We'd like a small moving tensegrity piece for demonstrations in galleries and art schools: struts held apart by taut cords, never touching each other, that seems to breathe and shudder like a body under tension. People on the far side of a room should see it move, with a pulse roughly once a second and the upper ends swaying 15 mm or more. It should also be able to break its own rhythm. A laptop controls it over USB and needs some way of sensing what the piece is doing, with a few spare inputs for later experiments.

The structure should stand 0.6 to 0.85 m high and fit on a 1.1 m square of floor; the electronics can lie beside it. Keep it under 1.5 kg, not counting laptop, bench supply, stop button and loose leads, because one person carries it. It stands indoors on smooth tiles that we can't drill or mark. Power is the usual 24 V bench supply with 4 mm sockets, about a metre away, and the main drive is to be rated at 13 W. It runs for ten minutes at a time with somebody in the room. Visitors will reach in, so a caught finger should never take more than 15 N, and one emergency stop has to cut everything that moves.

We'll build about three a year. Cost matters: it's a modest workshop piece and should look like one. We're a small studio of model makers, one person puts each piece together by hand, and there is no money for moulds or dies.

---

**What the piece has to do**

The frame carries no payload, so cord tension loads the struts. The other loads are its own weight, the push that rocks the frame and whatever a visitor's finger adds. Height and floor area fix the strut lengths at about a metre. With no drilling allowed, the motor must hold to the tiles some other way.

**Three struts or four**

A three-strut prism is the simplest stable net, but it twists evenly and looks like a stool. I keep three struts as the core (front, right and rear) and brace a shorter fourth, the left, into them. The frame then answers a push unevenly, and a triangular skin can hang between the rear tip, the left tip and the right foot. The skin catches light and shows small movements from across a room.

The front strut is the highest: its ends are 1,229 mm apart at 34.1°, which gives 689 mm of rise and about 0.71 m overall. The frame covers about 0.92 by 0.95 m.

**Wood, and why one strut is bowed**

Four 8 mm steel rods of these lengths would weigh 1.7 kg, over the limit before any motor. Wood brings the four to about 0.34 kg and looks right.

The right rod is 8 mm beech. Over 996 mm between its end knots it buckles at π² × 12,000 × 201 / 996² = 24 N. I estimate its load at 7.5 N, so the factor is about 3, the lowest in the frame. The rear rod carries about 11 N. At 8 mm its factor would be 2, so it is 10 mm, which gives 5.

The front strut is a 24 × 8 mm maple lath, because a ball joint has to be screwed flat to its foot. If it were straight, it would pass the right rod with only 13 mm of air. Bowed to a 5.5 m radius, it stands about 34 mm off its chord at the middle and leaves more than 40 mm. Steaming makes the bow permanent, so it doesn't depend on cord tension. The left strut is a 20 × 8 mm pine lath, sawn straight.

At three sets a year, stock is sawn or bent over a form and drilled in simple jigs.

**A net that can be tuned by hand**

Twelve 1.5 mm elastic cords hold the shape. They pull 8 N at twice their free length, so tensions of 1.3 to 5.3 N mean 16 to 66% stretch. That forgives errors in hand-tied lengths. Five 1 mm braided polyester stays, which barely stretch, fix the distances to the rear tip. With elastic alone, much of the drive's stroke would go into stretching cords.

At each of the twelve knots the cord passes through a cross hole and is wound three times round the strut. Three more hitches, without holes, bear on the lowest knots from below. That needs no fittings, and every length can be retied.

**Making it breathe: a crank at the front foot**

A winch on a cord would need reversing and end stops. A crank turns one way for as long as it likes, and its 15 mm throw gives a stroke of about 30 mm. The bought 24 V, 13 W gear motor turns at 52 rpm, or 0.87 pulses a second.

A cord from crank to foot would go slack on the return. I use a 2 mm steel rod, 94 mm long, with snap-on ball cups that push, pull and come off by hand. I estimate the frame needs under 2 N at the foot, or 0.03 N m at the shaft. The motor is rated at 0.59 N m.

**Keeping fingers safe from that motor**

Unlimited, 0.59 N m on 15 mm is 39 N, and the 1.8 N m peak is 120 N. A current limit alone is too coarse, because I estimate that the motor draws 0.13 A in use and only about 0.17 A at a torque that is still safe for a finger. So the crank slips.

A wave washer, 1.38 mm high when free, presses the brass crank on a stainless hub's flange. Squeezed to 0.8 mm it would press with 25 N, and dry brass on steel can reach a friction of 0.5: that would be 19 N on a finger 10 mm from the axis. A shim of only 0.3 mm leaves the washer 1 mm, and so 25 × (1.38 − 1) / (1.38 − 0.8) = 16 N. Two dry faces at a mean radius of 7.5 mm then pass 2 × 0.27 × 16 × 0.0075 = 0.065 N m, twice what the frame needs. That is 4.3 N at the ball, square to the crank, or 6.5 N on the finger, and 12 N at a friction of 0.5. The frame's own 0.03 N m can add 3 N, which makes 15 N at that friction: if tests find it so high, the shim must be thinner. At the ends of the stroke, where link and crank line up, the link can push harder than that: with 10° to go, 4.3 / sin 10° = 25 N. The link must therefore be sprung, to yield above the frame's 2 N and below 15 N; its spring has to be worked out and may cost some sway. The hub is turned and the crank milled, so that the faces run true.

**Holding the motor to tiles**

The gear motor rests on its own rim and on the foot of a bent 2 mm aluminium bracket. Removable foam tape, 24 × 46 mm, takes the reaction: the foot's slots leave 876 mm² of it bonded, so the 15 N that a sprung link may pass is 0.017 MPa in shear. Peel at the tape's edge is higher and needs a test.

The right and rear feet stand in printed sockets, 26 mm square, on the same tape. Left loose, the feet might creep 25 mm in two minutes. Within half a minute, after about 6 mm, the cups might need 32° of the 33° that they tilt, and someone would have to set the frame back by hand. The sockets are open below, so the rods still stand on the tiles, and 1 mm of air round each rod lets it rock. These feet are 898 mm apart and the front foot is 783 mm from the line between them. So, if both rods start in the middle of their holes, the air lets the front foot drift 2 × 783 / 898 = 1.7 mm by turning and 1.4 mm by sliding, about 3 mm in all. If they start at one side, it can be twice that, about 6 mm, so the sockets are set with even air round the rods.

Power reaches the motor through two posts on a printed collar, which is trapped between gearbox and bracket. Crocodile clips bite the posts, so the motor is easily disconnected.

**Breaking the rhythm: a servo near the rear foot**

A standard servo pulls a polyester cord to the front lath's tip. On a 17 mm arm, ±60° moves the cord about 15 mm each way. Its steady 0.11 N m gives 6.5 N, against 4 to 5 N in the cord. At the tip of the rod its weight would load the net. Its output sits 62 mm from the foot instead, in a printed cradle and cap clamped on the rod.

At stall its 0.33 N m would press a finger with 0.33 / 0.017 = 19 N at the arm's end and 33 N at 10 mm from its axis. A limiter on the board therefore holds it to 0.32 A of the 0.83 A that it draws at stall: 0.33 × 0.32 / 0.83 = 0.13 N m, which is 7.5 N and 13 N. While the arm pays out, the cord's 5 N pulls the same way, which makes 12.5 N and 13 + 5 × 17 / 10 = 21.5 N. For that direction the limit must drop below 0.83 × 0.065 / 0.33 = 0.16 A, which the board doesn't do yet. Whether the servo starts cleanly on such currents has to be tested.

**Power, sensing and the stop**

Both supply poles pass through a bought emergency stop station and a four-core cable to the controller board. The board's 5 V converter feeds the servo from the same rail, so one button cuts both drives. The laptop's USB ports feed only the board's logic and the camera.

The motor's limit of 0.85 A and the servo's share of under 0.1 A stay under the board's 1.1 A resetting fuse. The station's base is 32 mm deep because the M20 lock nuts are 26 mm across flats. With entries 16 mm up and a 2.5 mm floor, they clear it by 0.5 mm and can't turn.

A USB camera watches the frame and a vibration probe uses one of the board's inputs.

**Assembly and service**

1. Build motor, collar, bracket and clutch as one unit and press it on the floor. Set down the board.
2. Clamp the servo to the rear rod and screw the ball joint to the front lath.
3. Prop the struts, tie knots, cords and stays, then hang the skin.
4. Snap the link on the crank, lower the frame over the board and snap in the foot. Lift the right and rear feet in turn, slip a socket on each and press it on the floor, with even air round the rod.
5. Place camera and stop station, and connect the leads.

For service the link snaps off, the motor, servo and USB leads unplug, and any cord can be retied alone.

**Check against the brief**

- Height 0.6 to 0.85 m: met, 0.71 m.
- 1.1 m square: met, about 0.93 × 0.95 m for the structure with its sockets, 0.98 × 1.03 m with the gear motor.
- Under 1.5 kg: met by estimate, 1.3 kg. The gear motor alone is nearly 0.5 kg.
- Pulse about once a second: met, 0.87 per second.
- Breaking its rhythm: the servo moves its cord 15 mm each way, independently of the crank, if it starts on its limited current.
- Tips sway 15 mm or more: estimated at 18 to 35 mm with a rigid link, to be worked out for the sprung one and tested.
- Struts never touch: front lath and right rod have over 40 mm at rest; to be tested in motion.
- 24 V supply, 13 W drive: met, by the gear motor's rating.
- USB control, sensing, spare inputs: met, the board's other inputs are free.
- No drilling or marks: removable tape, to be tested on the actual tiles.
- 15 N on a finger: missed. The link presses with 25 N or more on a foot that is blocked near the end of its stroke. At the crank it is about 6.5 N, or 12 N at a friction of 0.5, plus up to 3 N from the frame, to be tested, since dry friction varies. At the servo it is up to 12.5 N at the arm's end and 21.5 N at 10 mm from its axis, until the limit for paying out is lowered.
- One stop for all motion: met, its 3 A contacts break both poles of the drives' rail, which carries 1.25 A at most.
- Ten minutes at a time: to be tested. Set with even air round the rods, the sockets keep the front foot's drift to about 3 mm, half of what loose feet might reach within half a minute. They take longer to set up, and the piece needs a ten-minute test.
- Modest cost: not costed; parts and hours must be priced before release. Stock wood, bought units and no moulds keep it down.

**Open points**

The model that follows still has a rigid link. Its release waits for:

- the link's spring, without which a finger can take more than 15 N
- the servo's lower limit for paying out, for the same reason
- the pricing of parts and hours
- the tests of clutch and servo, and ten minutes with the feet in their sockets.

design.py (build123d, millimetres) builds the pieces and their assembly, and ends with product, the parts list, where each made piece names the folder of its shop programs. Its other words: bodies: what moves as one, the first standing still; joins: how the copies of a body hold; joints: a tree, each at 0 in the pose drawn; holds_by: the pair that keeps a setting, or hand, or load; flexible: thin and springy; loops: pins that close a linkage; couples: gears, screws, belts and cables; cables: drawn only; order: each copy with the way it comes from, and how far; show: about six seconds of the product at work; beside: lies by the product; slings: cloth or cord fast to two bodies; yearly: how many are made in a year; spec: the ratings, loads, sizes and flows of such a product; drives: what moves each axis; tools: tool points with their payload. Part 1 of 2:

FILE: design.py
"""Four wooden struts in a net of elastic cords, shaken by a gear motor and a servo."""

import math

from build123d import *


# ---------------------------------------------------------------- frame
# Struts: A front lath, B left lath, C right rod, D rear rod. Node A0 is the foot of A, A1 its tip.
LATH_T = 8
FRONT_W, FRONT_END, FRONT_R, FRONT_BEND = 24, 40, 5500, 12  # width, straight ends, radius and angle of the bow
FRONT_L = 2 * FRONT_END + FRONT_R * math.radians(FRONT_BEND)
LEFT_W, LEFT_L = 20, 900
RIGHT_D, RIGHT_L = 8, 1040
REAR_D, REAR_L = 10, 1080
STANCE = {  # foot x, foot y, heading, slope, roll
    "A": (-6.5, -23, 66.9, 34.1, 55),
    "B": (-159.5, 507.5, 14.1, 27, 25),
    "C": (752, 628.5, 189.4, 41.5, 90),
    "D": (-130, 797.5, -34.9, 36.2, 222),
}
NODES = {  # from the foot along the strut; the membrane's tail is tied at C2
    "A0": 30, "A1": FRONT_L - 15, "B0": 22, "B1": LEFT_L - 12,
    "C0": 22, "C1": RIGHT_L - 22, "C2": 70, "D0": 24, "D1": REAR_L - 24,
    "B2": 46, "D2": 40,  # the cord between these passes 10 above the board's terminals
    "B3": 100,  # the stay from here to D1 passes under the front lath, clear of its swing
}
CORD_D, STAY_D, KNOT_TURNS, HITCH_TURNS = 1.5, 1, 3, 2
CORD_PULL = 8  # N that the elastic cord pulls at twice its free length
PRESTRESS = {  # N to which each elastic cord is drawn before it is tied; its knot sets it
    "A0-B0": 4, "A0-C0": 1.8, "Bh-Ch": 1.7, "B2-D2": 5.3, "Dh-Ch": 1.3, "A0-C1": 4,
    "B0-C1": 1.3, "C0-A1": 1.7, "D0-B1": 4.6, "A1-C1": 4.8, "A1-D1": 5.1, "C1-B1": 1.3,
}
HITCHES = ("Bh", "Ch", "Dh")  # the cords that run to the right foot bear on the knots from below
LATH_HOLE, ROD_HOLE = 3, 2  # cord holes
LINK_HOLE_AT = (18, 3)  # link screw: from the foot of the front lath, and toward its upper edge
BINDING_AT, BINDING_PITCH, BINDING_TURNS, TWINE_D = 670, 12, 9, 1.5
MEMBRANE_T, MEMBRANE_EYE, MEMBRANE_TIP = 0.5, 3.5, 5.5
MEMBRANE_HOLLOWS = (5, 3, 45)  # how far the top, left and right edges curve in
LOOP_ANGLES = (23, -93, 152)  # the way in which each corner pulls, in the membrane's plane
LOOP_D, LOOP_R, LOOP_SPAN = 2.5, 3.5, 11  # corner loops: cord, end radius, length between the ends' middles
TOGGLE_D, TOGGLE_OUT, TOGGLE_WAYS = 11, 13, {"D1": (-1.5, -7, -3.5), "B1": (8, -2, 5)}  # the balls on the ends of the two upper loops

# ---------------------------------------------------------------- gear motor; z along its shaft, 0 at the nose
DRIVE_AT, DRIVE_HEADING, SHAFT_HEIGHT = (-88, -70), -34, 30
NOSE_D, NOSE_L, PILOT_D, MOUNT_CIRCLE, MOUNT_DEPTH = 34, 18, 14, 26, 8
GEARBOX_D, GEARBOX_L, GEARBOX_WALL, GEARBOX_FRONT, RIM_T = 56, 48, 2, 4, 6
CAN_D, CAN_L, CAN_WALL, CAP_L, TAG_PITCH = 36, 64, 1.2, 3, 22
RIM_Z = -NOSE_L - GEARBOX_L
CAN_Z = RIM_Z - RIM_T
CAP_Z = CAN_Z - CAN_L
SHAFT_D, SHAFT_FLAT, SHAFT_OUT, SHAFT_SEAT, BUSH_D, BUSH_L = 6, 5.5, 13, 3, 10, 7  # SHAFT_SEAT: the face of its circlip
SPINDLE_D, ARMATURE_D, ARMATURE_L, POLES = 3.2, 23, 34, 5
ARMATURE_Z, COMMUTATOR_Z = CAN_Z - 10, CAP_Z + 8  # the armature's front face; 1 in front of the brushes on the commutator
MODULE, PIN_D, PIN_CIRCLE = 0.5, 2.5, 26
STAGES = [(12, 40, -63, 5), (13, 39, -54, 6), (12, 40, -44, 7), (13, 39, -33, 10)]  # pinion, wheel, z, width
GEAR_AXES = [(0, 0), *[(PIN_CIRCLE / 2 * math.cos(math.radians(a)), PIN_CIRCLE / 2 * math.sin(math.radians(a))) for a in (210, 270, 330)], (0, 0)]
PLAY, GRIP = 0.05, 0.02  # running clearance inside bought units; how far the sprung contacts of plugs press

# ---------------------------------------------------------------- bracket, slip clutch, crank, link, terminals
SHEET_T, BEND_R = 2, 2
PLATE_W, PLATE_H, FOOT_W, FOOT_L, FOOT_NECK, CORNER_R = 40, 44, 48, 32, 6, 2
TAPE_T, TAPE_INSET = 1, 1  # the tape under the bracket's foot takes the crank's reaction to the floor: 0.017 MPa at 15 N
SOCKET_W, SOCKET_T, SOCKET_AHEAD, SOCKET_AIR, SOCKET_HOLE = 26, 3, 4, 1, 12  # for the right and rear feet; SOCKET_AIR: round the rod, SOCKET_HOLE: in the tape
PLATE_AXIS = SHAFT_HEIGHT - TAPE_T
SLOT_W, SLOT_L, SLOT_AT, SLOT_ROWS = 3.5, 17, 19, (-18, -10, 10, 18)
M3, M3_PITCH, M3_CLEAR, PILOT_CLEAR = 3, 0.5, 3.4, 0.3
WASHER_T, BREAK = 0.5, 0.3  # BREAK: chamfers of hub, crank and link rod
# Slip clutch: the wave washer presses the brass crank on the steel hub's flange with 16 N. Its two dry faces pass about 0.065 N m,
# which is 4.3 N at the crank's ball; the frame asks 0.03 N m. A finger under the crank or a blocked foot makes it slip.
HUB_D, HUB_PLAY, FLANGE_D, FLANGE_T, SET_SCREW_AT, SET_SCREW_L = 12, 0.05, 18, 1.5, 2.75, 4
GROOVE_AT, GROOVE_D, GROOVE_W = 5.5, 11.5, 1.1  # for a circlip DIN 471 12 x 1
CIRCLIP_T, CIRCLIP_B, CIRCLIP_LUG, CIRCLIP_GAP, CIRCLIP_HOLE, SHIM_T = 1, 1.8, 3.3, 3.3, 1.7, 0.3
WAVE_BORE, WAVE_T, WAVE_FITTED, WAVE_FREE = 12.2, 0.2, 1, 1.38
THROW, CRANK_T, CRANK_D, BOSS_D = 15, 5, 20, 9
SHIM_AT = GROOVE_AT + CIRCLIP_T
CRANK_AT = SHIM_AT + SHIM_T + WAVE_FITTED
FLANGE_AT = CRANK_AT + CRANK_T
HUB_L = FLANGE_AT + FLANGE_T
BALL_D, BALL_NECK, BALL_RISE, BALL_HEX, BALL_THREAD, BALL_STUD_L, BALL_NUT_L = 4.8, 2.4, 5, 5.5, 4.5, 4.5, 6.5  # snap-on ball joints
CUP_D, CUP_H, CUP_MOUTH, SHANK_D, SHANK_L, SHANK_THREAD, LINK_TILT = 7.6, 4.5, 4.5, 4.4, 16, 11, 33
ROD_D, ROD_PITCH, ROD_L, ROD_THREAD = 2, 0.4, 94, 13
COLLAR_PLAY, COLLAR_OD, COLLAR_FRONT, COLLAR_TOP, COLLAR_TOP_W, EAR_W, EAR_H = 0.2, 41, -3, 25, 30, 3, 14
COLLAR_Z = COLLAR_PLAY - NOSE_L
POST_PITCH, POST_Z, POST_D, POST_L, POST_HEX, POST_HEX_T, POST_HEAD_T, POST_THREAD = 18, -10, 4, 12, 6, 2, 1.5, 5
INSERT_D, INSERT_L, INSERT_HOLE, TAG_T, TAG_L = 4, 6, 7.6, 0.3, 8.5
CLIP_L, CLIP_NOSE, CLIP_TAIL_D, PLUG_D, PLUG_L, PLUG_PIN = 74, 5, 11, 8, 30, 16
CLIP_WAYS = {"red": (62, 0, 2), "black": (226, 27, 7)}  # heading, droop, bite above the post's hexagon: the red one lies on it and on the collar

# ---------------------------------------------------------------- servo; x along the rear rod, z along its output
SERVO_L, SERVO_W, SERVO_UP, SERVO_DOWN, SERVO_END = 40.4, 20, 10, 26.7, 10.1
SERVO_MID = SERVO_L / 2 - SERVO_END
EARS_L, EAR_T, EAR_HOLE, EAR_PITCH = 54.5, 2.5, 4.4, (49.5, 10)
SPLINE_D, SPLINE_TOP, HORN_TOP, HORN_T, HORN_ARM, HORN_ANGLE = 5.9, 15.4, 16.6, 2, 17, -127
CRADLE_T, CRADLE_L, CRADLE_W, WINDOW_PLAY, LEAD_NOTCH, PILOT_HOLE = 11, 58, 28, 0.8, 5, 2.3
SADDLE_AT, SADDLE_L, SADDLE_W, SADDLE_GAP, SADDLE_SCREWS = 72, 18, 25, 1.2, 18
CAP_T, CAP_CROWN, TAPPING_L = 3.5, 4, 13
SERVO_AT = (62, -24, -SADDLE_GAP / 2)  # its output, under the ears

# ---------------------------------------------------------------- board, camera, lead clamp, probe
BOARD_AT, BOARD_L, BOARD_T, BOARD_R = (-127, 628), 124, 1.6, 3
BOARD_HOLE, BOARD_HOLES, PAD_H, PAD_PITCH = 3.2, 114, 3, 43  # mounting holes and rubber feet
PAD_ASIDE = 4  # the foot by the servo headers stands clear of their solder joints
USB_AT, USB_SIZE = (-55, -6), (16.4, 12, 11)  # USB-B socket: middle of its body
USB_MOUTH, USB_SHELL = -USB_SIZE[0] / 2, (9, 8, 7.3)  # USB-B: depth, width and height of the plug's shell
USB_LEGS = (2.05, 12.04, 2.3)  # its shield's legs: behind the middle, apart, holes
RJ45_AT, RJ45_PEGS = (-57, -43), (12.7, 3.25)  # between the sensor socket's pegs; apart, holes
HEADER_AT, PITCH, HEADER_PIN = (40, 10), 2.54, 0.64  # middle pin of the first servo header
TERMINAL_PITCH, PROBE_INPUT = 5, -37  # screw terminals; x of the probe's input, which has its ground beside it
DRIVE_TERMINAL = 31  # y of the 24 V input on the left edge; ground and the gear motor's two outputs follow it
CAMERA_W, CAMERA_T, LENS_D, LENS_UP, CAMERA_SOCKET = 60, 30, 12, 10, (7, -17)  # the socket in its side: across, height
TRIPOD_AT, TRIPOD_H, LEG_SPREAD, LEG_D, LEG_HEADING = (-126, 951), 68, 70, 8, 43
HEAD_H, HEAD_L, HEAD_TURN = 10, 10, (-58, -28, -38)  # ball head: above the hub, length; heading, pitch, roll
HEAD_BALL, TRIPOD_SCREW = 10, 6.35  # 1/4-20 tripod thread
CLAMP_AT, CLAMP_HEADING, CLAMP_L, CLAMP_H, CLAMP_PIVOT, CLAMP_HOLES = (-350, 124), 86, 132, 11, 9, (20, 11)  # x of the red and the black lead's hole
CLAMP_LEVER = [(66, 0), (66, 3), (60, 7), (20, 10), (0, 10), (-66, 13.5), (-66, 4.5), (-14, 2), (0, 2), (46, 2), (52, 0)]
PROBE_AT, PROBE_HEADING, PROBE_SIZE = (-304, 496), 20, (82, 17, 9)

# ---------------------------------------------------------------- emergency stop, beside the bench supply
STOP_AT, STOP_HEADING = (-1085, 700), -100
STOP_W, STOP_R, STOP_WALL, STOP_BASE_H, STOP_H, STOP_FIXINGS, STOP_FIXING = 68, 5, 2.5, 32, 53, (40, 54), 4.5
STOP_COLLAR_D, STOP_COLLAR_H, STOP_HOLE, STOP_STEM = 29.5, 11, 22, 18
STOP_HEAD_D, STOP_HEAD_H, STOP_TOP, STOP_TRAVEL = 40, 19, 92, 5
CONTACTS, CONTACT_PITCH, STRIP, STRIP_AT, STRIP_PITCH, STRIP_WAY = (20, 22, 40.5), 10, (15, 16.5, 13), (22, -8), 8, 3.5
GLAND_D, GLAND_THREAD, GLAND_HEX, GLAND_H, GLAND_WAYS = 20, 9, 25, 27, 3.2  # M20; GLAND_WAYS: radius on which its cables lie
GLAND_NUT_HEX, GLAND_NUT_T = 26, 6  # M20 nylon lock nut: the station's base is deep enough for it, and its floor keeps the nut from turning
LEAD_D, CORE_D = 4, 1.3  # test leads and drive cable; the drive cable's cores

UP = (Align.CENTER, Align.CENTER, Align.MIN)
DOWN = (Align.CENTER, Align.CENTER, Align.MAX)


# ================================================================ places
def on_front_lath(s):
    """The section of the bowed lath at s from its foot; the lath's chord is x."""
    half = FRONT_BEND / 2
    arc = min(max(s - FRONT_END, 0), FRONT_L - 2 * FRONT_END)
    round_bow = Pos(FRONT_END, 0, FRONT_R) * Rot(Y=-math.degrees(arc / FRONT_R)) * Pos(0, 0, -FRONT_R)
    return Rot(Y=half) * round_bow * Pos(s - FRONT_END - arc, 0, 0)


def standing(strut):
    """A strut's place, with the lowest point of its foot on the floor."""
    x, y, heading, slope, roll = STANCE[strut]
    turn = Rot(Z=heading) * Rot(Y=-slope) * Rot(X=roll)
    end = Plane(turn * on_front_lath(0) if strut == "A" else turn)
    if strut in "AB":
        lift = (abs(end.y_dir.Z) * (FRONT_W if strut == "A" else LEFT_W) + abs(end.z_dir.Z) * LATH_T) / 2
    else:
        lift = (RIGHT_D if strut == "C" else REAR_D) / 2 * math.cos(math.radians(slope))
    return Pos(x, y, lift) * turn


def point(place, *at):
    return (place * Pos(*at)).position


STRUT = {strut: standing(strut) for strut in STANCE}
SOCKET = {strut: Pos(*STANCE[strut][:2]) * Rot(Z=STANCE[strut][2]) for strut in "CD"}
KNOT = {node: STRUT[node[0]] * (on_front_lath(s) if node[0] == "A" else Pos(s, 0, 0)) for node, s in NODES.items()}
KNOT |= {node: KNOT[node[0] + "0"] * Pos(-CORD_D * (KNOT_TURNS + HITCH_TURNS) / 2, 0, 0) for node in HITCHES}


def anchor(node, toward):
    """Where a cord leaves a node's knot on its way to a point."""
    way = Plane(KNOT[node]).to_local_coords(toward)
    if node[0] in "AB":
        half = (FRONT_W if node[0] == "A" else LEFT_W) / 2
        ray = Vector(0, way.Y, way.Z) * min((half + CORD_D) / abs(way.Y), (LATH_T / 2 + CORD_D) / abs(way.Z))
        wood = Vector(0, min(max(ray.Y, -half), half), min(max(ray.Z, -LATH_T / 2), LATH_T / 2))
    else:
        ray = Vector(0, way.Y, way.Z)
        wood = ray.normalized() * (RIGHT_D if node[0] == "C" else REAR_D) / 2
    return point(KNOT[node], *(wood + (ray - wood).normalized() * CORD_D + (math.copysign(CORD_D / 2 if node in HITCHES else CORD_D, way.X), 0, 0)))


def span(cord):
    """Both ends of a cord that is named by its nodes, such as A0-C1."""
    a, b = cord.split("-")
    return anchor(a, KNOT[b].position), anchor(b, KNOT[a].position)


def strung(cord):
    a, b = span(cord)
    return Plane(a, z_dir=b - a).location


MEMBRANE_NODES = ("D1", "B1", "C2")
MEMBRANE_MIDDLE = sum((KNOT[node].position for node in MEMBRANE_NODES), Vector()) / 3
TIES = [anchor(node, MEMBRANE_MIDDLE) for node in MEMBRANE_NODES]
MEMBRANE = Plane(TIES[0], x_dir=TIES[2] - TIES[0], z_dir=(TIES[2] - TIES[0]).cross(TIES[1] - TIES[0]))
LOOPS = [Pos(MEMBRANE.to_local_coords(tie)) * Rot(Z=angle) for tie, angle in zip(TIES, LOOP_ANGLES)]

DRIVE = Pos(*DRIVE_AT) * Rot(Z=DRIVE_HEADING)
MOTOR = DRIVE * Plane.YZ.location * Pos(0, SHAFT_HEIGHT, 0)
MOUNT_SCREWS = PolarLocations(MOUNT_CIRCLE / 2, 4, 45).locations
HUB = MOTOR * Pos(0, 0, SHAFT_SEAT)
CRANK_STUD = HUB * Pos(0, THROW, FLANGE_AT)
CRANK_BALL = CRANK_STUD * Pos(0, 0, BALL_STUD_L + BALL_RISE)
LINK_HOLE = on_front_lath(LINK_HOLE_AT[0]) * Pos(0, LINK_HOLE_AT[1], 0)
FOOT_SCREW = STRUT["A"] * LINK_HOLE
FOOT_NUT = FOOT_SCREW * Rot(X=180) * Pos(0, 0, LATH_T / 2 + WASHER_T)
FOOT_BALL = FOOT_NUT * Pos(0, 0, BALL_NUT_L + BALL_RISE)
LINK_WAY = (FOOT_BALL.position - CRANK_BALL.position).normalized()
LINK_ROD = Plane((FOOT_BALL.position + CRANK_BALL.position - LINK_WAY * ROD_L) / 2, z_dir=LINK_WAY).location
POST_SEATS = [Plane((x, COLLAR_TOP, POST_Z), x_dir=(0, 0, 1), z_dir=(0, 1, 0)).location for x in (POST_PITCH / 2, -POST_PITCH / 2)]
CLIP = {colour: Pos(point(MOTOR * seat, 0, 0, TAG_T + POST_HEX_T + bite)) * Rot(Z=heading) * Rot(Y=droop) for seat, (colour, (heading, droop, bite)) in zip(POST_SEATS, CLIP_WAYS.items())}

SERVO = STRUT["D"] * Pos(*SERVO_AT)
EAR_HOLES = [Pos(SERVO_MID, 0) * place for place in GridLocations(*EAR_PITCH, 2, 2).locations]
SADDLE_HOLES = [Pos(SADDLE_AT, y) for y in (-SADDLE_SCREWS / 2, SADDLE_SCREWS / 2)]
HORN = SERVO * Rot(Z=HORN_ANGLE)

BOARD = Pos(*BOARD_AT, PAD_H)
PADS = [BOARD * Pos(i * PAD_PITCH, j * PAD_PITCH - (PAD_ASIDE if (i, j) == (1, 0) else 0)) for i in (-1, 0, 1) for j in (-1, 0, 1)]
USB = BOARD * Pos(*USB_AT, BOARD_T)
HEADER = BOARD * Pos(*HEADER_AT, BOARD_T)
TRIPOD = Pos(*TRIPOD_AT) * Rot(Z=LEG_HEADING)
HEAD = Pos(*TRIPOD_AT, TRIPOD_H + HEAD_H) * Rot(Z=HEAD_TURN[0]) * Rot(Y=HEAD_TURN[1]) * Rot(X=HEAD_TURN[2])
CAMERA = HEAD * Pos(0, 0, HEAD_L + CAMERA_W / 2)
CLAMP = Pos(*CLAMP_AT) * Rot(Z=CLAMP_HEADING)
STOP = Pos(*STOP_AT) * Rot(Z=STOP_HEADING)
TERMINAL_STRIP = STOP * Pos(*STRIP_AT, STOP_WALL)
GLANDS = [STOP * Rot(Z=angle) * Location((0, STOP_W / 2, STOP_BASE_H / 2), (-90, 0, 0)) for angle in (180, 0)]  # from the supply, to the drives
PROBE = Pos(*PROBE_AT) * Rot(Z=PROBE_HEADING)
TOGGLES = [Plane(anchor(node, point(KNOT[node], *out)), z_dir=point(KNOT[node], *out) - KNOT[node].position).location for node, out in TOGGLE_WAYS.items()]


def link_cup(ball, way):
    """A ball joint's cup, its shank along way, and as square to the ball's neck as that allows."""
    neck = Plane(ball).z_dir
    return Plane(ball.position, x_dir=way, z_dir=neck - way * neck.dot(way)).location


# ================================================================ frame
def make_front_lath():
    with BuildPart() as lath:
        with BuildLine() as path:
            start, middle, end = (on_front_lath(s).position for s in (FRONT_END, FRONT_L / 2, FRONT_L - FRONT_END))
            Line((0, 0, 0), start)
            ThreePointArc(start, middle, end)
            Line(end, on_front_lath(FRONT_L).position)
        with BuildSketch(Plane(on_front_lath(0) * Plane.YZ.location)):
            Rectangle(FRONT_W, LATH_T)
        sweep(path=path.line)
        with Locations(on_front_lath(NODES["A0"]), on_front_lath(NODES["A1"])):
            Cylinder(LATH_HOLE / 2, 2 * LATH_T, mode=Mode.SUBTRACT)
        with Locations(LINK_HOLE):
            Cylinder(M3_CLEAR / 2, 2 * LATH_T, mode=Mode.SUBTRACT)
    return lath.part


def make_left_lath():
    with BuildPart() as lath:
        with BuildSketch(Plane.YZ):
            Rectangle(LEFT_W, LATH_T)
        extrude(amount=LEFT_L)
        with Locations(*[(s, 0) for node, s in NODES.items() if node[0] == "B"]):
            Hole(LATH_HOLE / 2)
    return lath.part


def round_strut(strut, diameter, length):
    with BuildPart() as rod:
        with BuildSketch(Plane.YZ):
            Circle(diameter / 2)
        extrude(amount=length)
        with Locations(*[(s, 0) for node, s in NODES.items() if node[0] == strut]):
            Hole(ROD_HOLE / 2)
    return rod.part


def make_right_rod():
    return round_strut("C", RIGHT_D, RIGHT_L)


def make_rear_rod():
    return round_strut("D", REAR_D, REAR_L)


def one_turn(width, cord, flat):
    """One turn of cord round a lath of that width or a rod of that diameter, which lies along x."""
    with BuildPart() as turn:
        with BuildSketch(Plane.YZ):
            if flat:
                RectangleRounded(width + 2 * cord, LATH_T + 2 * cord, cord)
            else:
                Circle(width / 2 + cord)
        extrude(amount=cord / 2, both=True)
        fillet(turn.edges().filter_by(Plane.YZ), cord / 3)
        with BuildSketch(Plane.YZ):
            Rectangle(width, LATH_T) if flat else Circle(width / 2)
        extrude(amount=cord, both=True, mode=Mode.SUBTRACT)
    return turn.part


def make_knot(width, flat):
    """The cord goes through the strut's cross hole and three times round it."""
    turn = one_turn(width, CORD_D, flat)
    with BuildPart() as knot:
        with GridLocations(CORD_D, 0, KNOT_TURNS, 1):
            add(turn)
        Cylinder(CORD_D / 2 - 0.15, (LATH_T if flat else width) + CORD_D)
    return knot.part


def make_hitch(width, flat):
    turn = one_turn(width, CORD_D, flat)
    with BuildPart() as hitch:
        with GridLocations(CORD_D, 0, HITCH_TURNS, 1):
            add(turn)
    return hitch.part


def make_cord(cord):
    a, b = span(cord)
    with BuildPart() as length:
        Cylinder(CORD_D / 2, (b - a).length, align=UP)
    return length.part


def make_binding():
    """A row of hitches round the front lath, joined along its back."""
    turn = one_turn(FRONT_W, TWINE_D, True)
    places = [on_front_lath(BINDING_AT + k * BINDING_PITCH) for k in range(BINDING_TURNS)]
    with BuildPart() as binding:
        with Locations(*places):
            add(turn)
        with Locations(*places[:-1]):
            with Locations((BINDING_PITCH / 2, 0, -(LATH_T + TWINE_D) / 2)):
                Cylinder(TWINE_D / 3, BINDING_PITCH - TWINE_D / 3, rotation=(0, 90, 0))
    return binding.part


MEMBRANE_EYES = [point(loop, LOOP_SPAN + MEMBRANE_EYE / 2, 0, 0) for loop in LOOPS]


def make_membrane():
    with BuildPart() as membrane:
        with BuildSketch():
            with BuildLine():
                tips = [[point(loop, LOOP_SPAN + MEMBRANE_EYE / 2 + x, y, 0) for x, y in ((0, -MEMBRANE_TIP), (1 - MEMBRANE_TIP, 0), (0, MEMBRANE_TIP))] for loop in LOOPS]
                for tip, following, hollow in zip(tips, tips[1:] + tips[:1], MEMBRANE_HOLLOWS):
                    ThreePointArc(*tip)
                    SagittaArc(tip[2], following[0], -hollow)
            make_face()
            with Locations(*MEMBRANE_EYES):
                Circle(MEMBRANE_EYE / 2, mode=Mode.SUBTRACT)
        extrude(amount=MEMBRANE_T / 2, both=True)
    return membrane.part


def make_corner_loop():
    with BuildPart() as loop:
        with BuildLine(Plane.XZ) as path:
            near, far = LOOP_D / 2 + LOOP_R, LOOP_D / 2 + LOOP_SPAN - LOOP_R
            CenterArc((near, 0), LOOP_R, 90, 180)
            Line((near, -LOOP_R), (far, -LOOP_R))
            CenterArc((far, 0), LOOP_R, -90, 180)
            Line((far, LOOP_R), (near, LOOP_R))
        with BuildSketch(Plane((near, 0, LOOP_R), z_dir=(1, 0, 0))):
            Circle(LOOP_D / 2)
        sweep(path=path.line)
    return loop.part


def make_toggle_cord():
    """A loop's end, with a knot on each side of its ball."""
    with BuildPart() as end:
        with Locations(*[(0, 0, TOGGLE_OUT + side * (TOGGLE_D + LOOP_D - 0.3) / 2) for side in (-1, 1)]):
            Cylinder(LOOP_D * 0.9, LOOP_D)
        fillet(end.edges().filter_by(GeomType.CIRCLE), 0.6)
        Cylinder(LOOP_D / 2, TOGGLE_OUT + TOGGLE_D / 2, align=UP)
    return end.part


def make_toggle_ball():
    with BuildPart() as ball:
        Sphere(TOGGLE_D / 2)
        Hole(LOOP_D / 2 + 0.1)
    return ball.part


# ================================================================ gear motor (bought as one unit
def toothed(teeth, turn):
    """An involute gear's outline, 20 degrees, with a tooth at the angle turn."""
    pitch = MODULE * teeth / 2
    base, root, tip = pitch * math.cos(math.radians(20)), pitch - 1.25 * MODULE, pitch + MODULE
    involute = lambda r: math.sqrt(max((r / base) ** 2 - 1, 0)) - math.acos(min(base / r, 1))
    half = lambda r: (math.pi * MODULE / 2 - PLAY) / (2 * pitch) + involute(pitch) - involute(r)
    radii = [root, max(base, root + MODULE / 2), pitch, pitch + MODULE / 2, tip]
    flanks = [(r, -half(r)) for r in radii] + [(r, half(r)) for r in reversed(radii)]
    spokes = [math.radians(turn) + 2 * math.pi * k / teeth for k in range(teeth)]
    with BuildSketch() as outline:
        Polygon(*[(r * math.cos(spoke + a), r * math.sin(spoke + a)) for spoke in spokes for r, a in flanks], align=None)
    return outline.sketch


def mesh_angle(stage):
    (x0, y0), (x1, y1) = GEAR_AXES[stage], GEAR_AXES[stage + 1]
    return math.degrees(math.atan2(y1 - y0, x1 - x0))


def pinion(stage, start):
    teeth, _, z, width = STAGES[stage]
    return extrude(Pos(0, 0, start) * toothed(teeth, mesh_angle(stage)), z + width - start, dir=(0, 0, 1), mode=Mode.PRIVATE)


def wheel(stage):
    _, teeth, z, width = STAGES[stage]
    return extrude(Pos(0, 0, z) * toothed(teeth, mesh_angle(stage) + 180 + 180 / teeth), width, dir=(0, 0, 1), mode=Mode.PRIVATE)


def make_motor_pinion():
    with BuildPart() as gear:
        add(pinion(0, STAGES[0][2] - 1))
        Hole(SPINDLE_D / 2, -CAN_Z)
    return gear.part


def make_cluster_gear(stage):
    with BuildPart() as gear:
        add(wheel(stage))
        add(pinion(stage + 1, STAGES[stage][2] + STAGES[stage][3]))
        Hole((PIN_D + PLAY) / 2, -CAN_Z)
    return gear.part


def make_gear_pin(stage):
    """With a washer at each end of its cluster gear."""
    with BuildPart() as pin:
        with Locations((0, 0, RIM_Z - 3)):
            Cylinder(PIN_D / 2, GEARBOX_L - GEARBOX_FRONT + 6, align=UP)
        with Locations((0, 0, STAGES[stage][2] - 0.4), (0, 0, STAGES[stage + 1][2] + STAGES[stage + 1][3] + 0.4)):
            Cylinder(2, 0.6)
    return pin.part


def make_output_shaft():
    with BuildPart() as shaft:
        with Locations((0, 0, SHAFT_OUT)):
            Cylinder((SHAFT_D - 0.02) / 2, SHAFT_OUT - STAGES[3][2], align=DOWN)
        chamfer(shaft.edges().group_by(Axis.Z)[-1], 0.5)
        add(wheel(3))
        with Locations((0, 0, SHAFT_SEAT - 0.9), (0, 0, STAGES[3][2] + STAGES[3][3])):
            Cylinder(4.5, 0.9, align=UP)  # circlip and thrust washer
        with Locations((0, SHAFT_FLAT - SHAFT_D / 2, SHAFT_SEAT + 0.5)):
            Box(SHAFT_D, 2, SHAFT_OUT, align=(Align.CENTER, Align.MIN, Align.MIN), mode=Mode.SUBTRACT)
    return shaft.part


def make_output_bush():
    with BuildPart() as bush:
        Cylinder(BUSH_D / 2, BUSH_L, align=UP)
        Hole((SHAFT_D + PLAY) / 2)
    return bush.part


def make_gearbox_case():
    with BuildPart() as case:
        with Locations((0, 0, RIM_Z)):
            Cylinder(GEARBOX_D / 2, GEARBOX_L, align=UP)
        fillet(case.edges().group_by(Axis.Z)[-1], 2)
        Cylinder(NOSE_D / 2, NOSE_L, align=DOWN)
        Cylinder(PILOT_D / 2, SHEET_T, align=UP)
        chamfer(case.edges().group_by(Axis.Z)[-1], 0.5)
        with Locations((0, 0, RIM_Z)):
            Cylinder(GEARBOX_D / 2 - GEARBOX_WALL, GEARBOX_L - GEARBOX_FRONT, align=UP, mode=Mode.SUBTRACT)
            with Locations(*GEAR_AXES[1:4]):
                Cylinder(PIN_D / 2, GEARBOX_L - GEARBOX_FRONT + 3, align=UP, mode=Mode.SUBTRACT)
        Hole(BUSH_D / 2)
        with Locations(*MOUNT_SCREWS):
            Cylinder(M3 / 2, MOUNT_DEPTH, align=DOWN, mode=Mode.SUBTRACT)
    return case.part


def make_gearbox_lid():
    with BuildPart() as lid:
        with Locations((0, 0, RIM_Z)):
            Cylinder(SHAFT_HEIGHT, RIM_T, align=DOWN)  # its rim lies on the floor
            chamfer(lid.edges().filter_by(GeomType.CIRCLE), 1)
            Cylinder(GEARBOX_D / 2 - GEARBOX_WALL, 1.5, align=UP)
            with Locations(*GEAR_AXES[1:4]):
                Cylinder(PIN_D / 2, 6, mode=Mode.SUBTRACT)
            Hole(6.5, 2 * RIM_T)
        with Locations((0, 0, CAN_Z)):
            with PolarLocations(GEARBOX_D / 2 - 3, 3, 30):
                Cylinder(2.7, 2, align=DOWN)  # heads of the three lid screws
                with Locations((0, 0, -2)):
                    Box(0.8, 6, 2, mode=Mode.SUBTRACT)
    return lid.part


def make_motor_can():
    with BuildPart() as can:
        with Locations((0, 0, CAN_Z)):
            Cylinder(CAN_D / 2, CAN_L, align=DOWN)
            fillet(can.edges().group_by(Axis.Z)[-1], 1.5)
            Cylinder(6.5, 4.5, align=UP)  # holds the front bush
        with Locations((0, 0, CAP_Z)):
            Cylinder(CAN_D / 2 - CAN_WALL, CAN_L - 1.5, align=UP, mode=Mode.SUBTRACT)
        Hole((SPINDLE_D + PLAY) / 2, -CAP_Z)
        with BuildSketch(Plane.XZ.rotated((0, 0, 20))):
            with Locations((0, CAP_Z + 18)):
                SlotOverall(8, 4)  # vents
        extrude(amount=CAN_D, both=True, mode=Mode.SUBTRACT)
    return can.part


def make_motor_magnet():
    with BuildPart() as magnet:
        with BuildSketch(Plane.XZ):
            with Locations((ARMATURE_D / 2 + 0.5, ARMATURE_Z + 2)):
                Rectangle((CAN_D - ARMATURE_D) / 2 - CAN_WALL - 0.5, ARMATURE_L + 4, align=(Align.MIN, Align.MAX))
        revolve(axis=Axis.Z, revolution_arc=130)
    return magnet.part


def make_motor_end_cap():
    with BuildPart() as cap:
        with Locations((0, 0, CAP_Z)):
            Cylinder(CAN_D / 2, CAP_L, align=DOWN)
            fillet(cap.edges().group_by(Axis.Z)[0], 1)
            Cylinder(CAN_D / 2 - CAN_WALL, 2, align=UP)
        with Locations((0, 0, CAP_Z - CAP_L)):
            Cylinder(5, 3, align=DOWN)  # holds the rear bush
        Hole((SPINDLE_D + PLAY) / 2, -CAP_Z + CAP_L + 1.1)
        with Locations((0, 0, CAP_Z)):
            with GridLocations(TAG_PITCH, 0, 2, 1):
                Box(0.6, 3, 10, mode=Mode.SUBTRACT)
    return cap.part


def make_motor_brush():
    """The carbon on its spring leaf, whose far end is the solder tag."""
    with BuildPart() as brush:
        with Locations((TAG_PITCH / 2, 0, COMMUTATOR_Z - 1)):
            Box(0.6, 3, COMMUTATOR_Z - CAP_Z + CAP_L + 5, align=DOWN)
            Box(TAG_PITCH / 2 - 4 - PLAY, 3, 4, align=(Align.MAX, Align.CENTER, Align.MAX))
    return brush.part


def make_motor_armature():
    with BuildPart() as armature:
        with BuildSketch(Plane.XY.offset(ARMATURE_Z)):
            Circle(ARMATURE_D / 2)
            Circle(ARMATURE_D / 2 - 1.5, mode=Mode.SUBTRACT)
            with PolarLocations(ARMATURE_D / 2, POLES, 180 / POLES):
                Rectangle(5, 2, mode=Mode.SUBTRACT)
            with PolarLocations(ARMATURE_D / 4, POLES):
                Rectangle(ARMATURE_D / 2 - 1, 3)
            Circle(4)
        extrude(amount=-ARMATURE_L)
        with Locations((0, 0, CAP_Z - CAP_L - 1)):
            Cylinder(SPINDLE_D / 2, STAGES[0][2] + STAGES[0][3] - CAP_Z + CAP_L + 1, align=UP)
        with Locations((0, 0, CAN_Z - 1.6)):
            Cylinder(3, 1, align=DOWN)  # thrust washer
    return armature.part


def make_motor_winding():
    with BuildPart() as winding:
        with Locations((0, 0, ARMATURE_Z + 4)):
            Cylinder(ARMATURE_D / 2 - 1.7, ARMATURE_L + 8, align=DOWN)
        fillet(winding.edges().filter_by(GeomType.CIRCLE), 3)
        with Locations((0, 0, ARMATURE_Z - ARMATURE_L)):
            Cylinder(4, ARMATURE_Z - ARMATURE_L - CAP_Z - 2.1, align=DOWN)  # commutator
        add(make_motor_armature(), mode=Mode.SUBTRACT)
    return winding.part


# ================================================================ bracket, slip clutch, crank and link
def make_motor_bracket():
    """x along the shaft from the gearbox's nose, z up from the underside of its foot."""
    with BuildPart() as bracket:
        with BuildSketch(Plane.XZ):
            Polygon((0, 0), (FOOT_L, 0), (FOOT_L, SHEET_T), (SHEET_T, SHEET_T), (SHEET_T, PLATE_H), (0, PLATE_H), align=None)
        extrude(amount=PLATE_W / 2, both=True)
        for corner, radius in ((0, BEND_R + SHEET_T), (SHEET_T, BEND_R)):
            fillet(bracket.edges().filter_by(Axis.Y).sort_by_distance((corner, 0, corner))[0], radius)
        fillet(bracket.edges().filter_by(Axis.X).group_by(Axis.Z)[-1], CORNER_R)
        with BuildSketch():
            with Locations(((FOOT_NECK + FOOT_L) / 2, 0)):
                RectangleRounded(FOOT_L - FOOT_NECK, FOOT_W, CORNER_R)
        extrude(amount=SHEET_T)
        with BuildSketch():
            with Locations(*[(SLOT_AT, y) for y in SLOT_ROWS]):
                SlotOverall(SLOT_L, SLOT_W)
        extrude(amount=SHEET_T, mode=Mode.SUBTRACT)
        with BuildSketch(Plane.YZ):
            with Locations((0, PLATE_AXIS)):
                Circle((PILOT_D + PILOT_CLEAR) / 2)
                with Locations(*MOUNT_SCREWS):
                    Circle(M3_CLEAR / 2)
        extrude(amount=SHEET_T, mode=Mode.SUBTRACT)
    return bracket.part


def make_floor_tape():
    with BuildPart() as tape:
        with Locations(((FOOT_NECK + FOOT_L) / 2, 0)):
            Box(FOOT_L - FOOT_NECK - 2 * TAPE_INSET, FOOT_W - 2 * TAPE_INSET, TAPE_T, align=UP)
    return tape.part


def make_foot_socket(strut, diameter):
    """x along the rod's heading, z up from the floor, on which the rod still stands."""
    with BuildPart() as socket:
        with BuildSketch(Plane.XY.offset(TAPE_T)):
            with Locations((SOCKET_AHEAD, 0)):
                RectangleRounded(SOCKET_W, SOCKET_W, CORNER_R)
        extrude(amount=SOCKET_T)
        with Locations(SOCKET[strut].inverse() * STRUT[strut] * Location((-SOCKET_AIR, 0, 0), (0, 90, 0))):
            Cylinder(diameter / 2 + SOCKET_AIR, SOCKET_W, align=UP, mode=Mode.SUBTRACT)
    return socket.part


def make_socket_tape():
    with BuildPart() as tape:
        with Locations((SOCKET_AHEAD, 0, 0)):
            Box(SOCKET_W - 2 * TAPE_INSET, SOCKET_W - 2 * TAPE_INSET, TAPE_T, align=UP)
            Hole(SOCKET_HOLE / 2)
    return tape.part


def make_clutch_hub():
    """Its rear end seats on the circlip of the motor's shaft, which sets the crank's place."""
    with BuildPart() as hub:
        Cylinder((HUB_D - HUB_PLAY) / 2, FLANGE_AT, align=UP)
        with Locations((0, 0, FLANGE_AT)):
            Cylinder(FLANGE_D / 2, FLANGE_T, align=UP)
        Hole(SHAFT_D / 2)  # H7, for the motor's 6 mm D shaft
        ends = hub.edges().filter_by(GeomType.CIRCLE).group_by(Axis.Z)
        chamfer(ends[0] + ends[-1], BREAK)
        with BuildSketch(Plane.XY.offset(GROOVE_AT)):
            Circle(HUB_D / 2)
            Circle(GROOVE_D / 2, mode=Mode.SUBTRACT)
        extrude(amount=GROOVE_W, mode=Mode.SUBTRACT)
        with Locations(Location((0, 0, SET_SCREW_AT), (-90, 0, 0))):
            Cylinder(M3 / 2, HUB_D, align=UP, mode=Mode.SUBTRACT)  # for the set screw, which is reached from above
    return hub.part


def make_circlip():
    inner = GROOVE_D / 2
    with BuildPart() as ring:
        with BuildSketch():
            with Locations((0, 0.2 * CIRCLIP_B)):
                Circle(inner + 0.8 * CIRCLIP_B)
            Rectangle(3 * CIRCLIP_GAP, inner + CIRCLIP_LUG, align=(Align.CENTER, Align.MAX))
            Circle(inner + CIRCLIP_LUG, mode=Mode.INTERSECT)
            Circle(inner, mode=Mode.SUBTRACT)
            Rectangle(CIRCLIP_GAP, FLANGE_D, align=(Align.CENTER, Align.MAX), mode=Mode.SUBTRACT)
            with PolarLocations(inner + CIRCLIP_LUG / 2, 2, -117, 54, endpoint=True):
                Circle(CIRCLIP_HOLE / 2, mode=Mode.SUBTRACT)
        extrude(amount=CIRCLIP_T)
    return ring.part


def make_shim_ring():
    with BuildPart() as shim:
        Cylinder(FLANGE_D / 2, SHIM_T, align=UP)
        Hole(HUB_D / 2 + PLAY)
    return shim.part


def make_wave_washer():
    """Three waves, at its fitted height."""
    wave, turns = (WAVE_FITTED - WAVE_T) / 2, [math.radians(10 * k) for k in range(36)]
    rims = [Edge.make_spline([(d / 2 * math.cos(a), d / 2 * math.sin(a), wave + wave * math.cos(3 * a)) for a in turns], periodic=True) for d in (WAVE_BORE, FLANGE_D)]
    with BuildPart() as washer:
        extrude(Face.make_surface_from_curves(*rims), amount=WAVE_T, dir=(0, 0, 1))
    return washer.part


def crank_outline():
    lean = math.asin((CRANK_D - BOSS_D) / 2 / THROW)  # of the straight sides
    eye, boss = [(d / 2 * math.cos(lean), y + d / 2 * math.sin(lean)) for d, y in ((CRANK_D, 0), (BOSS_D, THROW))]
    with BuildSketch() as outline:
        with BuildLine():
            Line(eye, boss)
            ThreePointArc(boss, (0, THROW + BOSS_D / 2), (-boss[0], boss[1]))
            Line((-boss[0], boss[1]), (-eye[0], eye[1]))
            ThreePointArc((-eye[0], eye[1]), (0, -CRANK_D / 2), eye)
        make_face()
    return outline.sketch


def make_crank():
    with BuildPart() as crank:
        extrude(crank_outline(), amount=CRANK_T, dir=(0, 0, 1))
        Hole(HUB_D / 2)  # H7
        chamfer(crank.edges().filter_by(Plane.XY), BREAK)
        with Locations((0, THROW)):
            Hole(M3 / 2)  # for the ball stud
    return crank.part


def make_link_rod():
    with BuildPart() as rod:
        Cylinder(ROD_D / 2, ROD_L, align=UP)  # M2 at both ends
        chamfer(rod.edges().filter_by(GeomType.CIRCLE), BREAK)
    return rod.part


def make_link_cup():
    """It snaps over its ball by hand; its mouth faces -z and its shank points along x."""
    lip = math.sqrt((BALL_D / 2 + PLAY) ** 2 - (CUP_MOUTH / 2) ** 2)
    with BuildPart() as cup:
        with Locations((0, 0, -lip)):
            Cylinder(CUP_D / 2, CUP_H, align=UP)
        fillet(cup.edges().group_by(Axis.Z)[-1], 1.5)
        with BuildSketch():
            Polygon((3, 0), (3, lip), (6, SHANK_D / 2), (SHANK_L, SHANK_D / 2), (SHANK_L, 0), align=None)
        revolve(axis=Axis.X)
        with Locations(Location((SHANK_L, 0, 0), (0, 90, 0))):
            Cylinder(ROD_D / 2, SHANK_THREAD, align=DOWN, mode=Mode.SUBTRACT)
        Sphere(BALL_D / 2 + PLAY, mode=Mode.SUBTRACT)
    return cup.part


def ball_on_hexagon(length):
    with BuildPart() as end:
        with BuildSketch():
            RegularPolygon(BALL_HEX / 2, 6, major_radius=False)
        extrude(amount=length)
        Cylinder(BALL_NECK / 2, length + BALL_RISE, align=UP)
        with Locations((0, 0, length + BALL_RISE)):
            Sphere(BALL_D / 2)
    return end.part


def make_ball_stud():
    with BuildPart() as stud:
        add(ball_on_hexagon(BALL_STUD_L))
        Cylinder(M3 / 2, BALL_THREAD, align=DOWN)
    return stud.part


def make_ball_nut():
    with BuildPart() as nut:
        add(ball_on_hexagon(BALL_NUT_L))
        Cylinder(M3 / 2, BALL_THREAD, align=UP, mode=Mode.SUBTRACT)
    return nut.part


# ================================================================ motor terminals
def make_terminal_collar():
    """It lies captive on the gearbox's nose, behind the bracket; its ears straddle the bracket's plate and keep it from turning."""
    between_ears = PLATE_W + 2 * COLLAR_PLAY
    with BuildPart() as collar:
        with BuildSketch(Plane.XY.offset(COLLAR_Z)) as outline:
            Circle(COLLAR_OD / 2)
            Rectangle(COLLAR_TOP_W, COLLAR_TOP, align=(Align.CENTER, Align.MIN))
            fillet(outline.vertices(), 1)
        extrude(amount=COLLAR_FRONT - COLLAR_Z)
        with BuildSketch(Plane.XY.offset(COLLAR_Z)):
            RectangleRounded(between_ears + 2 * EAR_W, EAR_H, 1, align=(Align.CENTER, Align.MAX))
        extrude(amount=SHEET_T - COLLAR_Z)
        with Locations((0, 0, -COLLAR_PLAY)):
            Box(between_ears, COLLAR_OD, 2 * SHEET_T, align=UP, mode=Mode.SUBTRACT)
        Hole(NOSE_D / 2 + COLLAR_PLAY, NOSE_L)
        chamfer(collar.edges().group_by(Axis.Z)[0].filter_by(GeomType.CIRCLE).sort_by(SortBy.LENGTH)[-1], 0.4)
        with Locations(*POST_SEATS):
            Cylinder(INSERT_D / 2, INSERT_HOLE, align=DOWN, mode=Mode.SUBTRACT)
    return collar.part


def make_terminal_post():
    """Its head keeps the clip on."""
    with BuildPart() as post:
        with BuildSketch():
            RegularPolygon(POST_HEX / 2, 6, major_radius=False)
        extrude(amount=POST_HEX_T)
        Cylinder(POST_D / 2, POST_HEX_T + POST_L, align=UP)
        with Locations((0, 0, POST_HEX_T + POST_L)):
            Cylinder(POST_HEX / 2, POST_HEAD_T, align=UP)
        Cylinder(M3 / 2, POST_THREAD, align=DOWN)
        chamfer(post.edges().group_by(Axis.Z)[0] + post.edges().group_by(Axis.Z)[-1], BREAK)
    return post.part


def make_solder_tag():
    with BuildPart() as tag:
        with BuildSketch():
            Circle(2.75)
            SlotCenterPoint((TAG_L / 2, 0), (TAG_L, 0), 3)
            Circle(1.6, mode=Mode.SUBTRACT)
            with Locations((TAG_L, 0)):
                Circle(0.7, mode=Mode.SUBTRACT)
        extrude(amount=TAG_T)
    return tag.part


def make_clip_jaws():
    """The steel inside a crocodile clip: it bites at the origin, and ends along x in a 4 mm socket."""
    with BuildPart() as jaws:
        with BuildSketch():
            Polygon((-CLIP_NOSE, 2), (4, 2), (30, 0), (4, -2), (-CLIP_NOSE, -2), (-CLIP_NOSE, -3), (4, -3), (45, -2), (CLIP_L - 20, -2), (CLIP_L - 20, 2), (45, 2), (4, 3), (-CLIP_NOSE, 3), align=None)
        extrude(amount=2, both=True)
        with Locations(Location((CLIP_L, 0, 0), (0, 90, 0))):
            Cylinder(3.2, 22, align=DOWN)
            Cylinder(2, PLUG_PIN + 1, align=DOWN, mode=Mode.SUBTRACT)
    return jaws.part


def make_clip_shell(hand):
    """hand: the side that its thumb lever lies on."""
    with BuildPart() as shell:
        with BuildSketch():
            Polygon((5, 0), (5, 4), (30, 7), (42, 7.5), (CLIP_L, CLIP_TAIL_D / 2), (CLIP_L, 0), align=None)
        revolve(axis=Axis.X)
        with BuildSketch():
            Polygon(*[(x, hand * y) for x, y in ((8, 2), (27, 4), (45, 20), (40, 25), (21, 14))], align=None)
        extrude(amount=4, both=True, dir=(0, 0, 1))
        with BuildSketch(Plane.YZ.offset(28)):
            with Locations((hand * 5, 0)):
                RectangleRounded(34, 17, 6)  # finger guard
        extrude(amount=3)
        add(make_clip_jaws(), mode=Mode.SUBTRACT)
        with BuildSketch():
            Polygon((4, 2), (30, 0), (4, -2), align=None)
        extrude(amount=8, both=True, mode=Mode.SUBTRACT)
        with Locations(Location((CLIP_L, 0, 0), (0, 90, 0))):
            Cylinder(2, PLUG_PIN + 1, align=DOWN, mode=Mode.SUBTRACT)
    return shell.part


def make_plug_pin():
    """4 mm laboratory plug: the pin points to -x, the lead leaves at +x."""
    with BuildPart() as pin:
        with Locations(Location((-PLUG_PIN, 0, 0), (0, 90, 0))):
            Cylinder(2, PLUG_PIN + PLUG_L - 2, align=UP)
        fillet(pin.edges().sort_by(Axis.X)[0], 1.5)
    return pin.part


def make_plug_sleeve():
    with BuildPart() as sleeve:
        with BuildSketch():
            Polygon((0, 2), (0, PLUG_D / 2), (PLUG_L - 10, PLUG_D / 2), (PLUG_L, 2.8), (PLUG_L, 2), align=None)
        revolve(axis=Axis.X)
    return sleeve.part


def make_clamp_levers():
    """Two levers that meet at the nose; the leads pass through both, and are pinched where the levers part."""
    with BuildPart() as levers:
        with BuildSketch() as outline:
            Polygon(*CLAMP_LEVER, align=None)
            fillet(outline.vertices().group_by(Axis.X)[0], 3)
            mirror(about=Plane.XZ)
        extrude(amount=CLAMP_H)
        chamfer(levers.edges().group_by(Axis.Z)[-1], 0.6)
        Hole(CLAMP_PIVOT / 2)
        with Locations(*[Location((x, 0, CLAMP_H / 2), (90, 0, 0)) for x in CLAMP_HOLES]):
            Cylinder(LEAD_D / 2, CLAMP_L, mode=Mode.SUBTRACT)
    return levers.part


def make_clamp_pivot():
    with BuildPart() as pivot:
        Cylinder(CLAMP_PIVOT / 2, CLAMP_H, align=UP)
        with BuildSketch(Plane.XY.offset(CLAMP_H)):
            with Locations((0, 2)):
                RectangleRounded(30, 13, 4)  # covers the spring
        extrude(amount=1.5)
    return pivot.part


# ================================================================ emergency stop station (bought as one unit), its glands and terminal strip
def make_stop_base():
    with BuildPart() as base:
        with BuildSketch():
            RectangleRounded(STOP_W, STOP_W, STOP_R)
        extrude(amount=STOP_BASE_H)
        offset(amount=-STOP_WALL, openings=base.faces().sort_by(Axis.Z)[-1])
        with GridLocations(*STOP_FIXINGS, 2, 2):
            Hole(STOP_FIXING / 2)
        with Locations(Location((0, 0, STOP_BASE_H / 2), (90, 0, 0))):
            Cylinder(GLAND_D / 2 + 0.2, 2 * STOP_W, mode=Mode.SUBTRACT)
    return base.part


def make_stop_lid():
    with BuildPart() as lid:
        with BuildSketch(Plane.XY.offset(STOP_BASE_H)):
            RectangleRounded(STOP_W, STOP_W, STOP_R)
        extrude(amount=STOP_H - STOP_BASE_H)
        offset(amount=-STOP_WALL, openings=lid.faces().sort_by(Axis.Z)[0])
        fillet(lid.edges().group_by(Axis.Z)[-1], 2)
        with Locations((0, 0, STOP_H)):
            Hole(STOP_HOLE / 2 + 0.1)
            with GridLocations(STOP_W - 13, STOP_W - 13, 2, 2):
                Hole(3, 1.5)  # its sunk screws
    return lid.part


def make_stop_collar():
    with BuildPart() as collar:
        with Locations((0, 0, STOP_H)):
            Cylinder(STOP_COLLAR_D / 2, STOP_COLLAR_H, align=UP)
            fillet(collar.edges().group_by(Axis.Z)[-1], 1.2)
            Cylinder(STOP_HOLE / 2, STOP_H - STOP_WALL - CONTACTS[2], align=DOWN)
        with Locations((0, 0, STOP_H - STOP_WALL)):
            Cylinder(STOP_COLLAR_D / 2, 6, align=DOWN)  # its fixing ring
        with Locations((0, 0, STOP_H + STOP_COLLAR_H)):
            Hole(STOP_STEM / 2 + 0.15, STOP_TRAVEL + 4)
    return collar.part


def make_stop_head():
    with BuildPart() as head:
        with Locations((0, 0, STOP_TOP)):
            Cylinder(STOP_HEAD_D / 2, STOP_HEAD_H, align=DOWN)
        fillet(head.edges().group_by(Axis.Z)[-1], STOP_HEAD_H / 2)
        fillet(head.edges().group_by(Axis.Z)[0], 1.5)
        with Locations((0, 0, STOP_H + STOP_COLLAR_H - 4)):
            Cylinder(STOP_STEM / 2, STOP_HEAD_H, align=UP)
    return head.part


def make_stop_contacts():
    """Two break contacts side by side, each with a screw terminal at both ends."""
    with BuildPart() as block:
        with Locations((0, 0, STOP_WALL)):
            Box(*CONTACTS, align=UP)
        with Locations((0, 0, STOP_BASE_H / 2)), GridLocations(CONTACT_PITCH, CONTACTS[1], 2, 2):
            Box(5, 8, 5, mode=Mode.SUBTRACT)
    return block.part


def make_terminal_strip():
    with BuildPart() as strip:
        Box(*STRIP[:2], STRIP[2] / 2, align=UP)
        with GridLocations(STRIP_PITCH, STRIP[1] / 2, 2, 2):
            Cylinder(3, STRIP[2], align=UP)
            with Locations((0, 0, STRIP[2])):
                Hole(2.2, 2)  # its clamping screws
        with GridLocations(STRIP_PITCH, STRIP[1], 2, 2), Locations(Location((0, 0, STRIP_WAY), (90, 0, 0))):
            Cylinder(LEAD_D / 2 + 0.1, 12, mode=Mode.SUBTRACT)
    return strip.part


def gland_ways(count):
    return PolarLocations(GLAND_WAYS, count, 180 if count == 2 else 90).locations

def make_gland(count):
    """Body, dome nut and a seal with that many holes; it seats on z = 0."""
    with BuildPart() as gland:
        Cylinder(GLAND_HEX / 2 - 0.5, GLAND_H, align=UP)
        fillet(gland.edges().group_by(Axis.Z)[-1], 4)
        with BuildSketch(Plane.XY, Plane.XY.offset(8)):
            RegularPolygon(GLAND_HEX / 2, 6, major_radius=False)
        extrude(amount=7)
        Cylinder(GLAND_D / 2, GLAND_THREAD, align=DOWN)
        with Locations(*gland_ways(count)):
            Hole(LEAD_D / 2)
        with Locations((0, 0, GLAND_H / 2)):
            Cylinder(GLAND_D / 2 - 3, GLAND_H, align=DOWN, mode=Mode.SUBTRACT)
    return gland.part


def make_gland_nut():
    with BuildPart() as nut:
        with BuildSketch():
            RegularPolygon(GLAND_NUT_HEX / 2, 6, major_radius=False)
        extrude(amount=-GLAND_NUT_T)
        Hole(GLAND_D / 2)
    return nut.part


# ================================================================ servo
def make_servo_case():
    with BuildPart() as case:
        with Locations((SERVO_MID, 0, SERVO_UP)):
            Box(SERVO_L, SERVO_W, SERVO_UP + SERVO_DOWN, align=DOWN)
        fillet(case.edges().filter_by(Axis.Z), 1)
        with BuildSketch(Plane.XY.offset(5), Plane.XY.offset(-18)):  # seams of lid and floor
            with Locations((SERVO_MID, 0)):
                Rectangle(SERVO_L + 1, SERVO_W + 1)
                Rectangle(SERVO_L - 0.5, SERVO_W - 0.5, mode=Mode.SUBTRACT)
        extrude(amount=0.25, mode=Mode.SUBTRACT)
        with BuildSketch():
            with Locations((SERVO_MID, 0)):
                RectangleRounded(EARS_L, SERVO_W, 1.6)
            with Locations(*EAR_HOLES):
                Circle(EAR_HOLE / 2, mode=Mode.SUBTRACT)
        extrude(amount=EAR_T)
        with BuildSketch(Plane.XY.offset(SERVO_UP)):
            Circle(6.5)
            with Locations((8, 0)):
                Circle(5)
        extrude(amount=1.6)
        with Locations((0, 0, SERVO_UP - 5)):
            Cylinder((SPLINE_D + 2 * PLAY) / 2, 10, align=UP, mode=Mode.SUBTRACT)
    return case.part


def make_servo_output():
    with BuildPart() as output:
        with Locations((0, 0, SPLINE_TOP)):
            Cylinder(SPLINE_D / 2, SPLINE_TOP - SERVO_UP + 5 - PLAY, align=DOWN)  # 25-tooth spline
    return output.part


def make_servo_horn():
    with BuildPart() as horn:
        with BuildSketch(Plane.XY.offset(HORN_TOP)):
            Polygon((0, -4), (HORN_ARM, -2.5), (HORN_ARM, 2.5), (0, 4), align=None)
            with Locations((HORN_ARM, 0)):
                Circle(2.5)
            with Locations(*[(HORN_ARM - 3.5 * k, 0) for k in range(3)]):
                Circle(0.8, mode=Mode.SUBTRACT)
        extrude(amount=-HORN_T)
        with Locations((0, 0, HORN_TOP)):
            Cylinder(4.2, HORN_TOP - SERVO_UP - 2.1, align=DOWN)
            Cylinder(2.7, 1.5, align=UP)  # its screw
            with Locations((0, 0, 1.5)):
                Box(3.6, 0.7, 1.5, mode=Mode.SUBTRACT)
                Box(0.7, 3.6, 1.5, mode=Mode.SUBTRACT)
        with Locations((0, 0, SPLINE_TOP)):
            Cylinder(SPLINE_D / 2, 5, align=DOWN, mode=Mode.SUBTRACT)
    return horn.part


def make_servo_cradle():
    """The rear rod lies along x; the window and holes take a standard servo, 40.4 x 20."""
    x, y, seat = SERVO_AT
    with BuildPart() as cradle:
        with BuildSketch(Plane.XY.offset(seat)):
            with Locations((x + SERVO_MID, y)):
                RectangleRounded(CRADLE_L, CRADLE_W, 3)
            with Locations((SADDLE_AT, 0)):
                RectangleRounded(SADDLE_L, SADDLE_W, 2)
        extrude(amount=-CRADLE_T)
        Cylinder(REAR_D / 2, 2 * (SADDLE_AT + SADDLE_L), rotation=(0, 90, 0), mode=Mode.SUBTRACT)
        with Locations((x, y, seat)):
            with Locations((SERVO_MID, 0)):
                Box(SERVO_L + WINDOW_PLAY, SERVO_W + WINDOW_PLAY, CRADLE_T, align=DOWN, mode=Mode.SUBTRACT)
            with Locations((-SERVO_END - WINDOW_PLAY / 2, 0)):
                Hole(LEAD_NOTCH / 2)  # lets the servo's lead pass
            with Locations(*EAR_HOLES):
                Hole(PILOT_HOLE / 2)
        with Locations(*SADDLE_HOLES):
            Hole(PILOT_HOLE / 2)
    return cradle.part


def make_cradle_cap():
    with BuildPart() as cap:
        with BuildSketch(Plane.YZ.offset(SADDLE_AT)):
            with Locations((0, SADDLE_GAP / 2)):
                Rectangle(SADDLE_W, CAP_T, align=(Align.CENTER, Align.MIN))
                Rectangle(SADDLE_SCREWS - 6, (REAR_D - SADDLE_GAP) / 2 + CAP_CROWN, align=(Align.CENTER, Align.MIN))
            Circle(REAR_D / 2, mode=Mode.SUBTRACT)
        extrude(amount=SADDLE_L / 2, both=True)
        with Locations(*SADDLE_HOLES):
            Hole(M3_CLEAR / 2)
    return cap.part


# ================================================================ board, plugs and camera
def make_controller_board():
    with BuildPart() as board:
        with BuildSketch():
            RectangleRounded(BOARD_L, BOARD_L, BOARD_R)
            with GridLocations(BOARD_HOLES, BOARD_HOLES, 2, 2):
                Circle(BOARD_HOLE / 2, mode=Mode.SUBTRACT)
            for at, (apart, hole) in (((USB_AT[0] + USB_LEGS[0], USB_AT[1]), USB_LEGS[1:]), (RJ45_AT, RJ45_PEGS)):
                with Locations(at), GridLocations(0, apart, 1, 2):
                    Circle(hole / 2, mode=Mode.SUBTRACT)
        extrude(amount=BOARD_T)
    return board.part


def make_rubber_foot():
    with BuildPart() as foot:
        Cone(4.2, 5, PAD_H, align=DOWN)
    return foot.part


def make_usb_socket():
    with BuildPart() as socket:
        Box(*USB_SIZE, align=UP)
        with Locations((USB_MOUTH, 0, USB_SIZE[2] / 2)):
            Box(*USB_SHELL, align=(Align.MIN, Align.CENTER, Align.CENTER), mode=Mode.SUBTRACT)
    return socket.part


def usb_plug(shell, grip):
    """Its shell points to +x, its cable leaves at -x."""
    with BuildPart() as plug:
        Box(*grip, align=(Align.MAX, Align.CENTER, Align.CENTER))
        fillet(plug.edges().filter_by(Axis.X), 2)
        Box(*shell, align=(Align.MIN, Align.CENTER, Align.CENTER))
        with Locations(Location((-grip[0], 0, 0), (0, -90, 0))):
            Cone(3.4, 2.6, 9, align=UP)
    return plug.part


def make_usb_b_plug():
    return usb_plug((*USB_SHELL[:2], USB_SHELL[2] + GRIP), (21, 13, 12))


def make_usb_a_plug():
    return usb_plug((12, 12, 4.5), (21, 16, 8))


def make_servo_header():
    with BuildPart() as header:
        Box(3 * PITCH, PITCH, PITCH, align=UP)
        with GridLocations(PITCH, 0, 3, 1):
            Box(HEADER_PIN, HEADER_PIN, 8.5, align=UP)
    return header.part
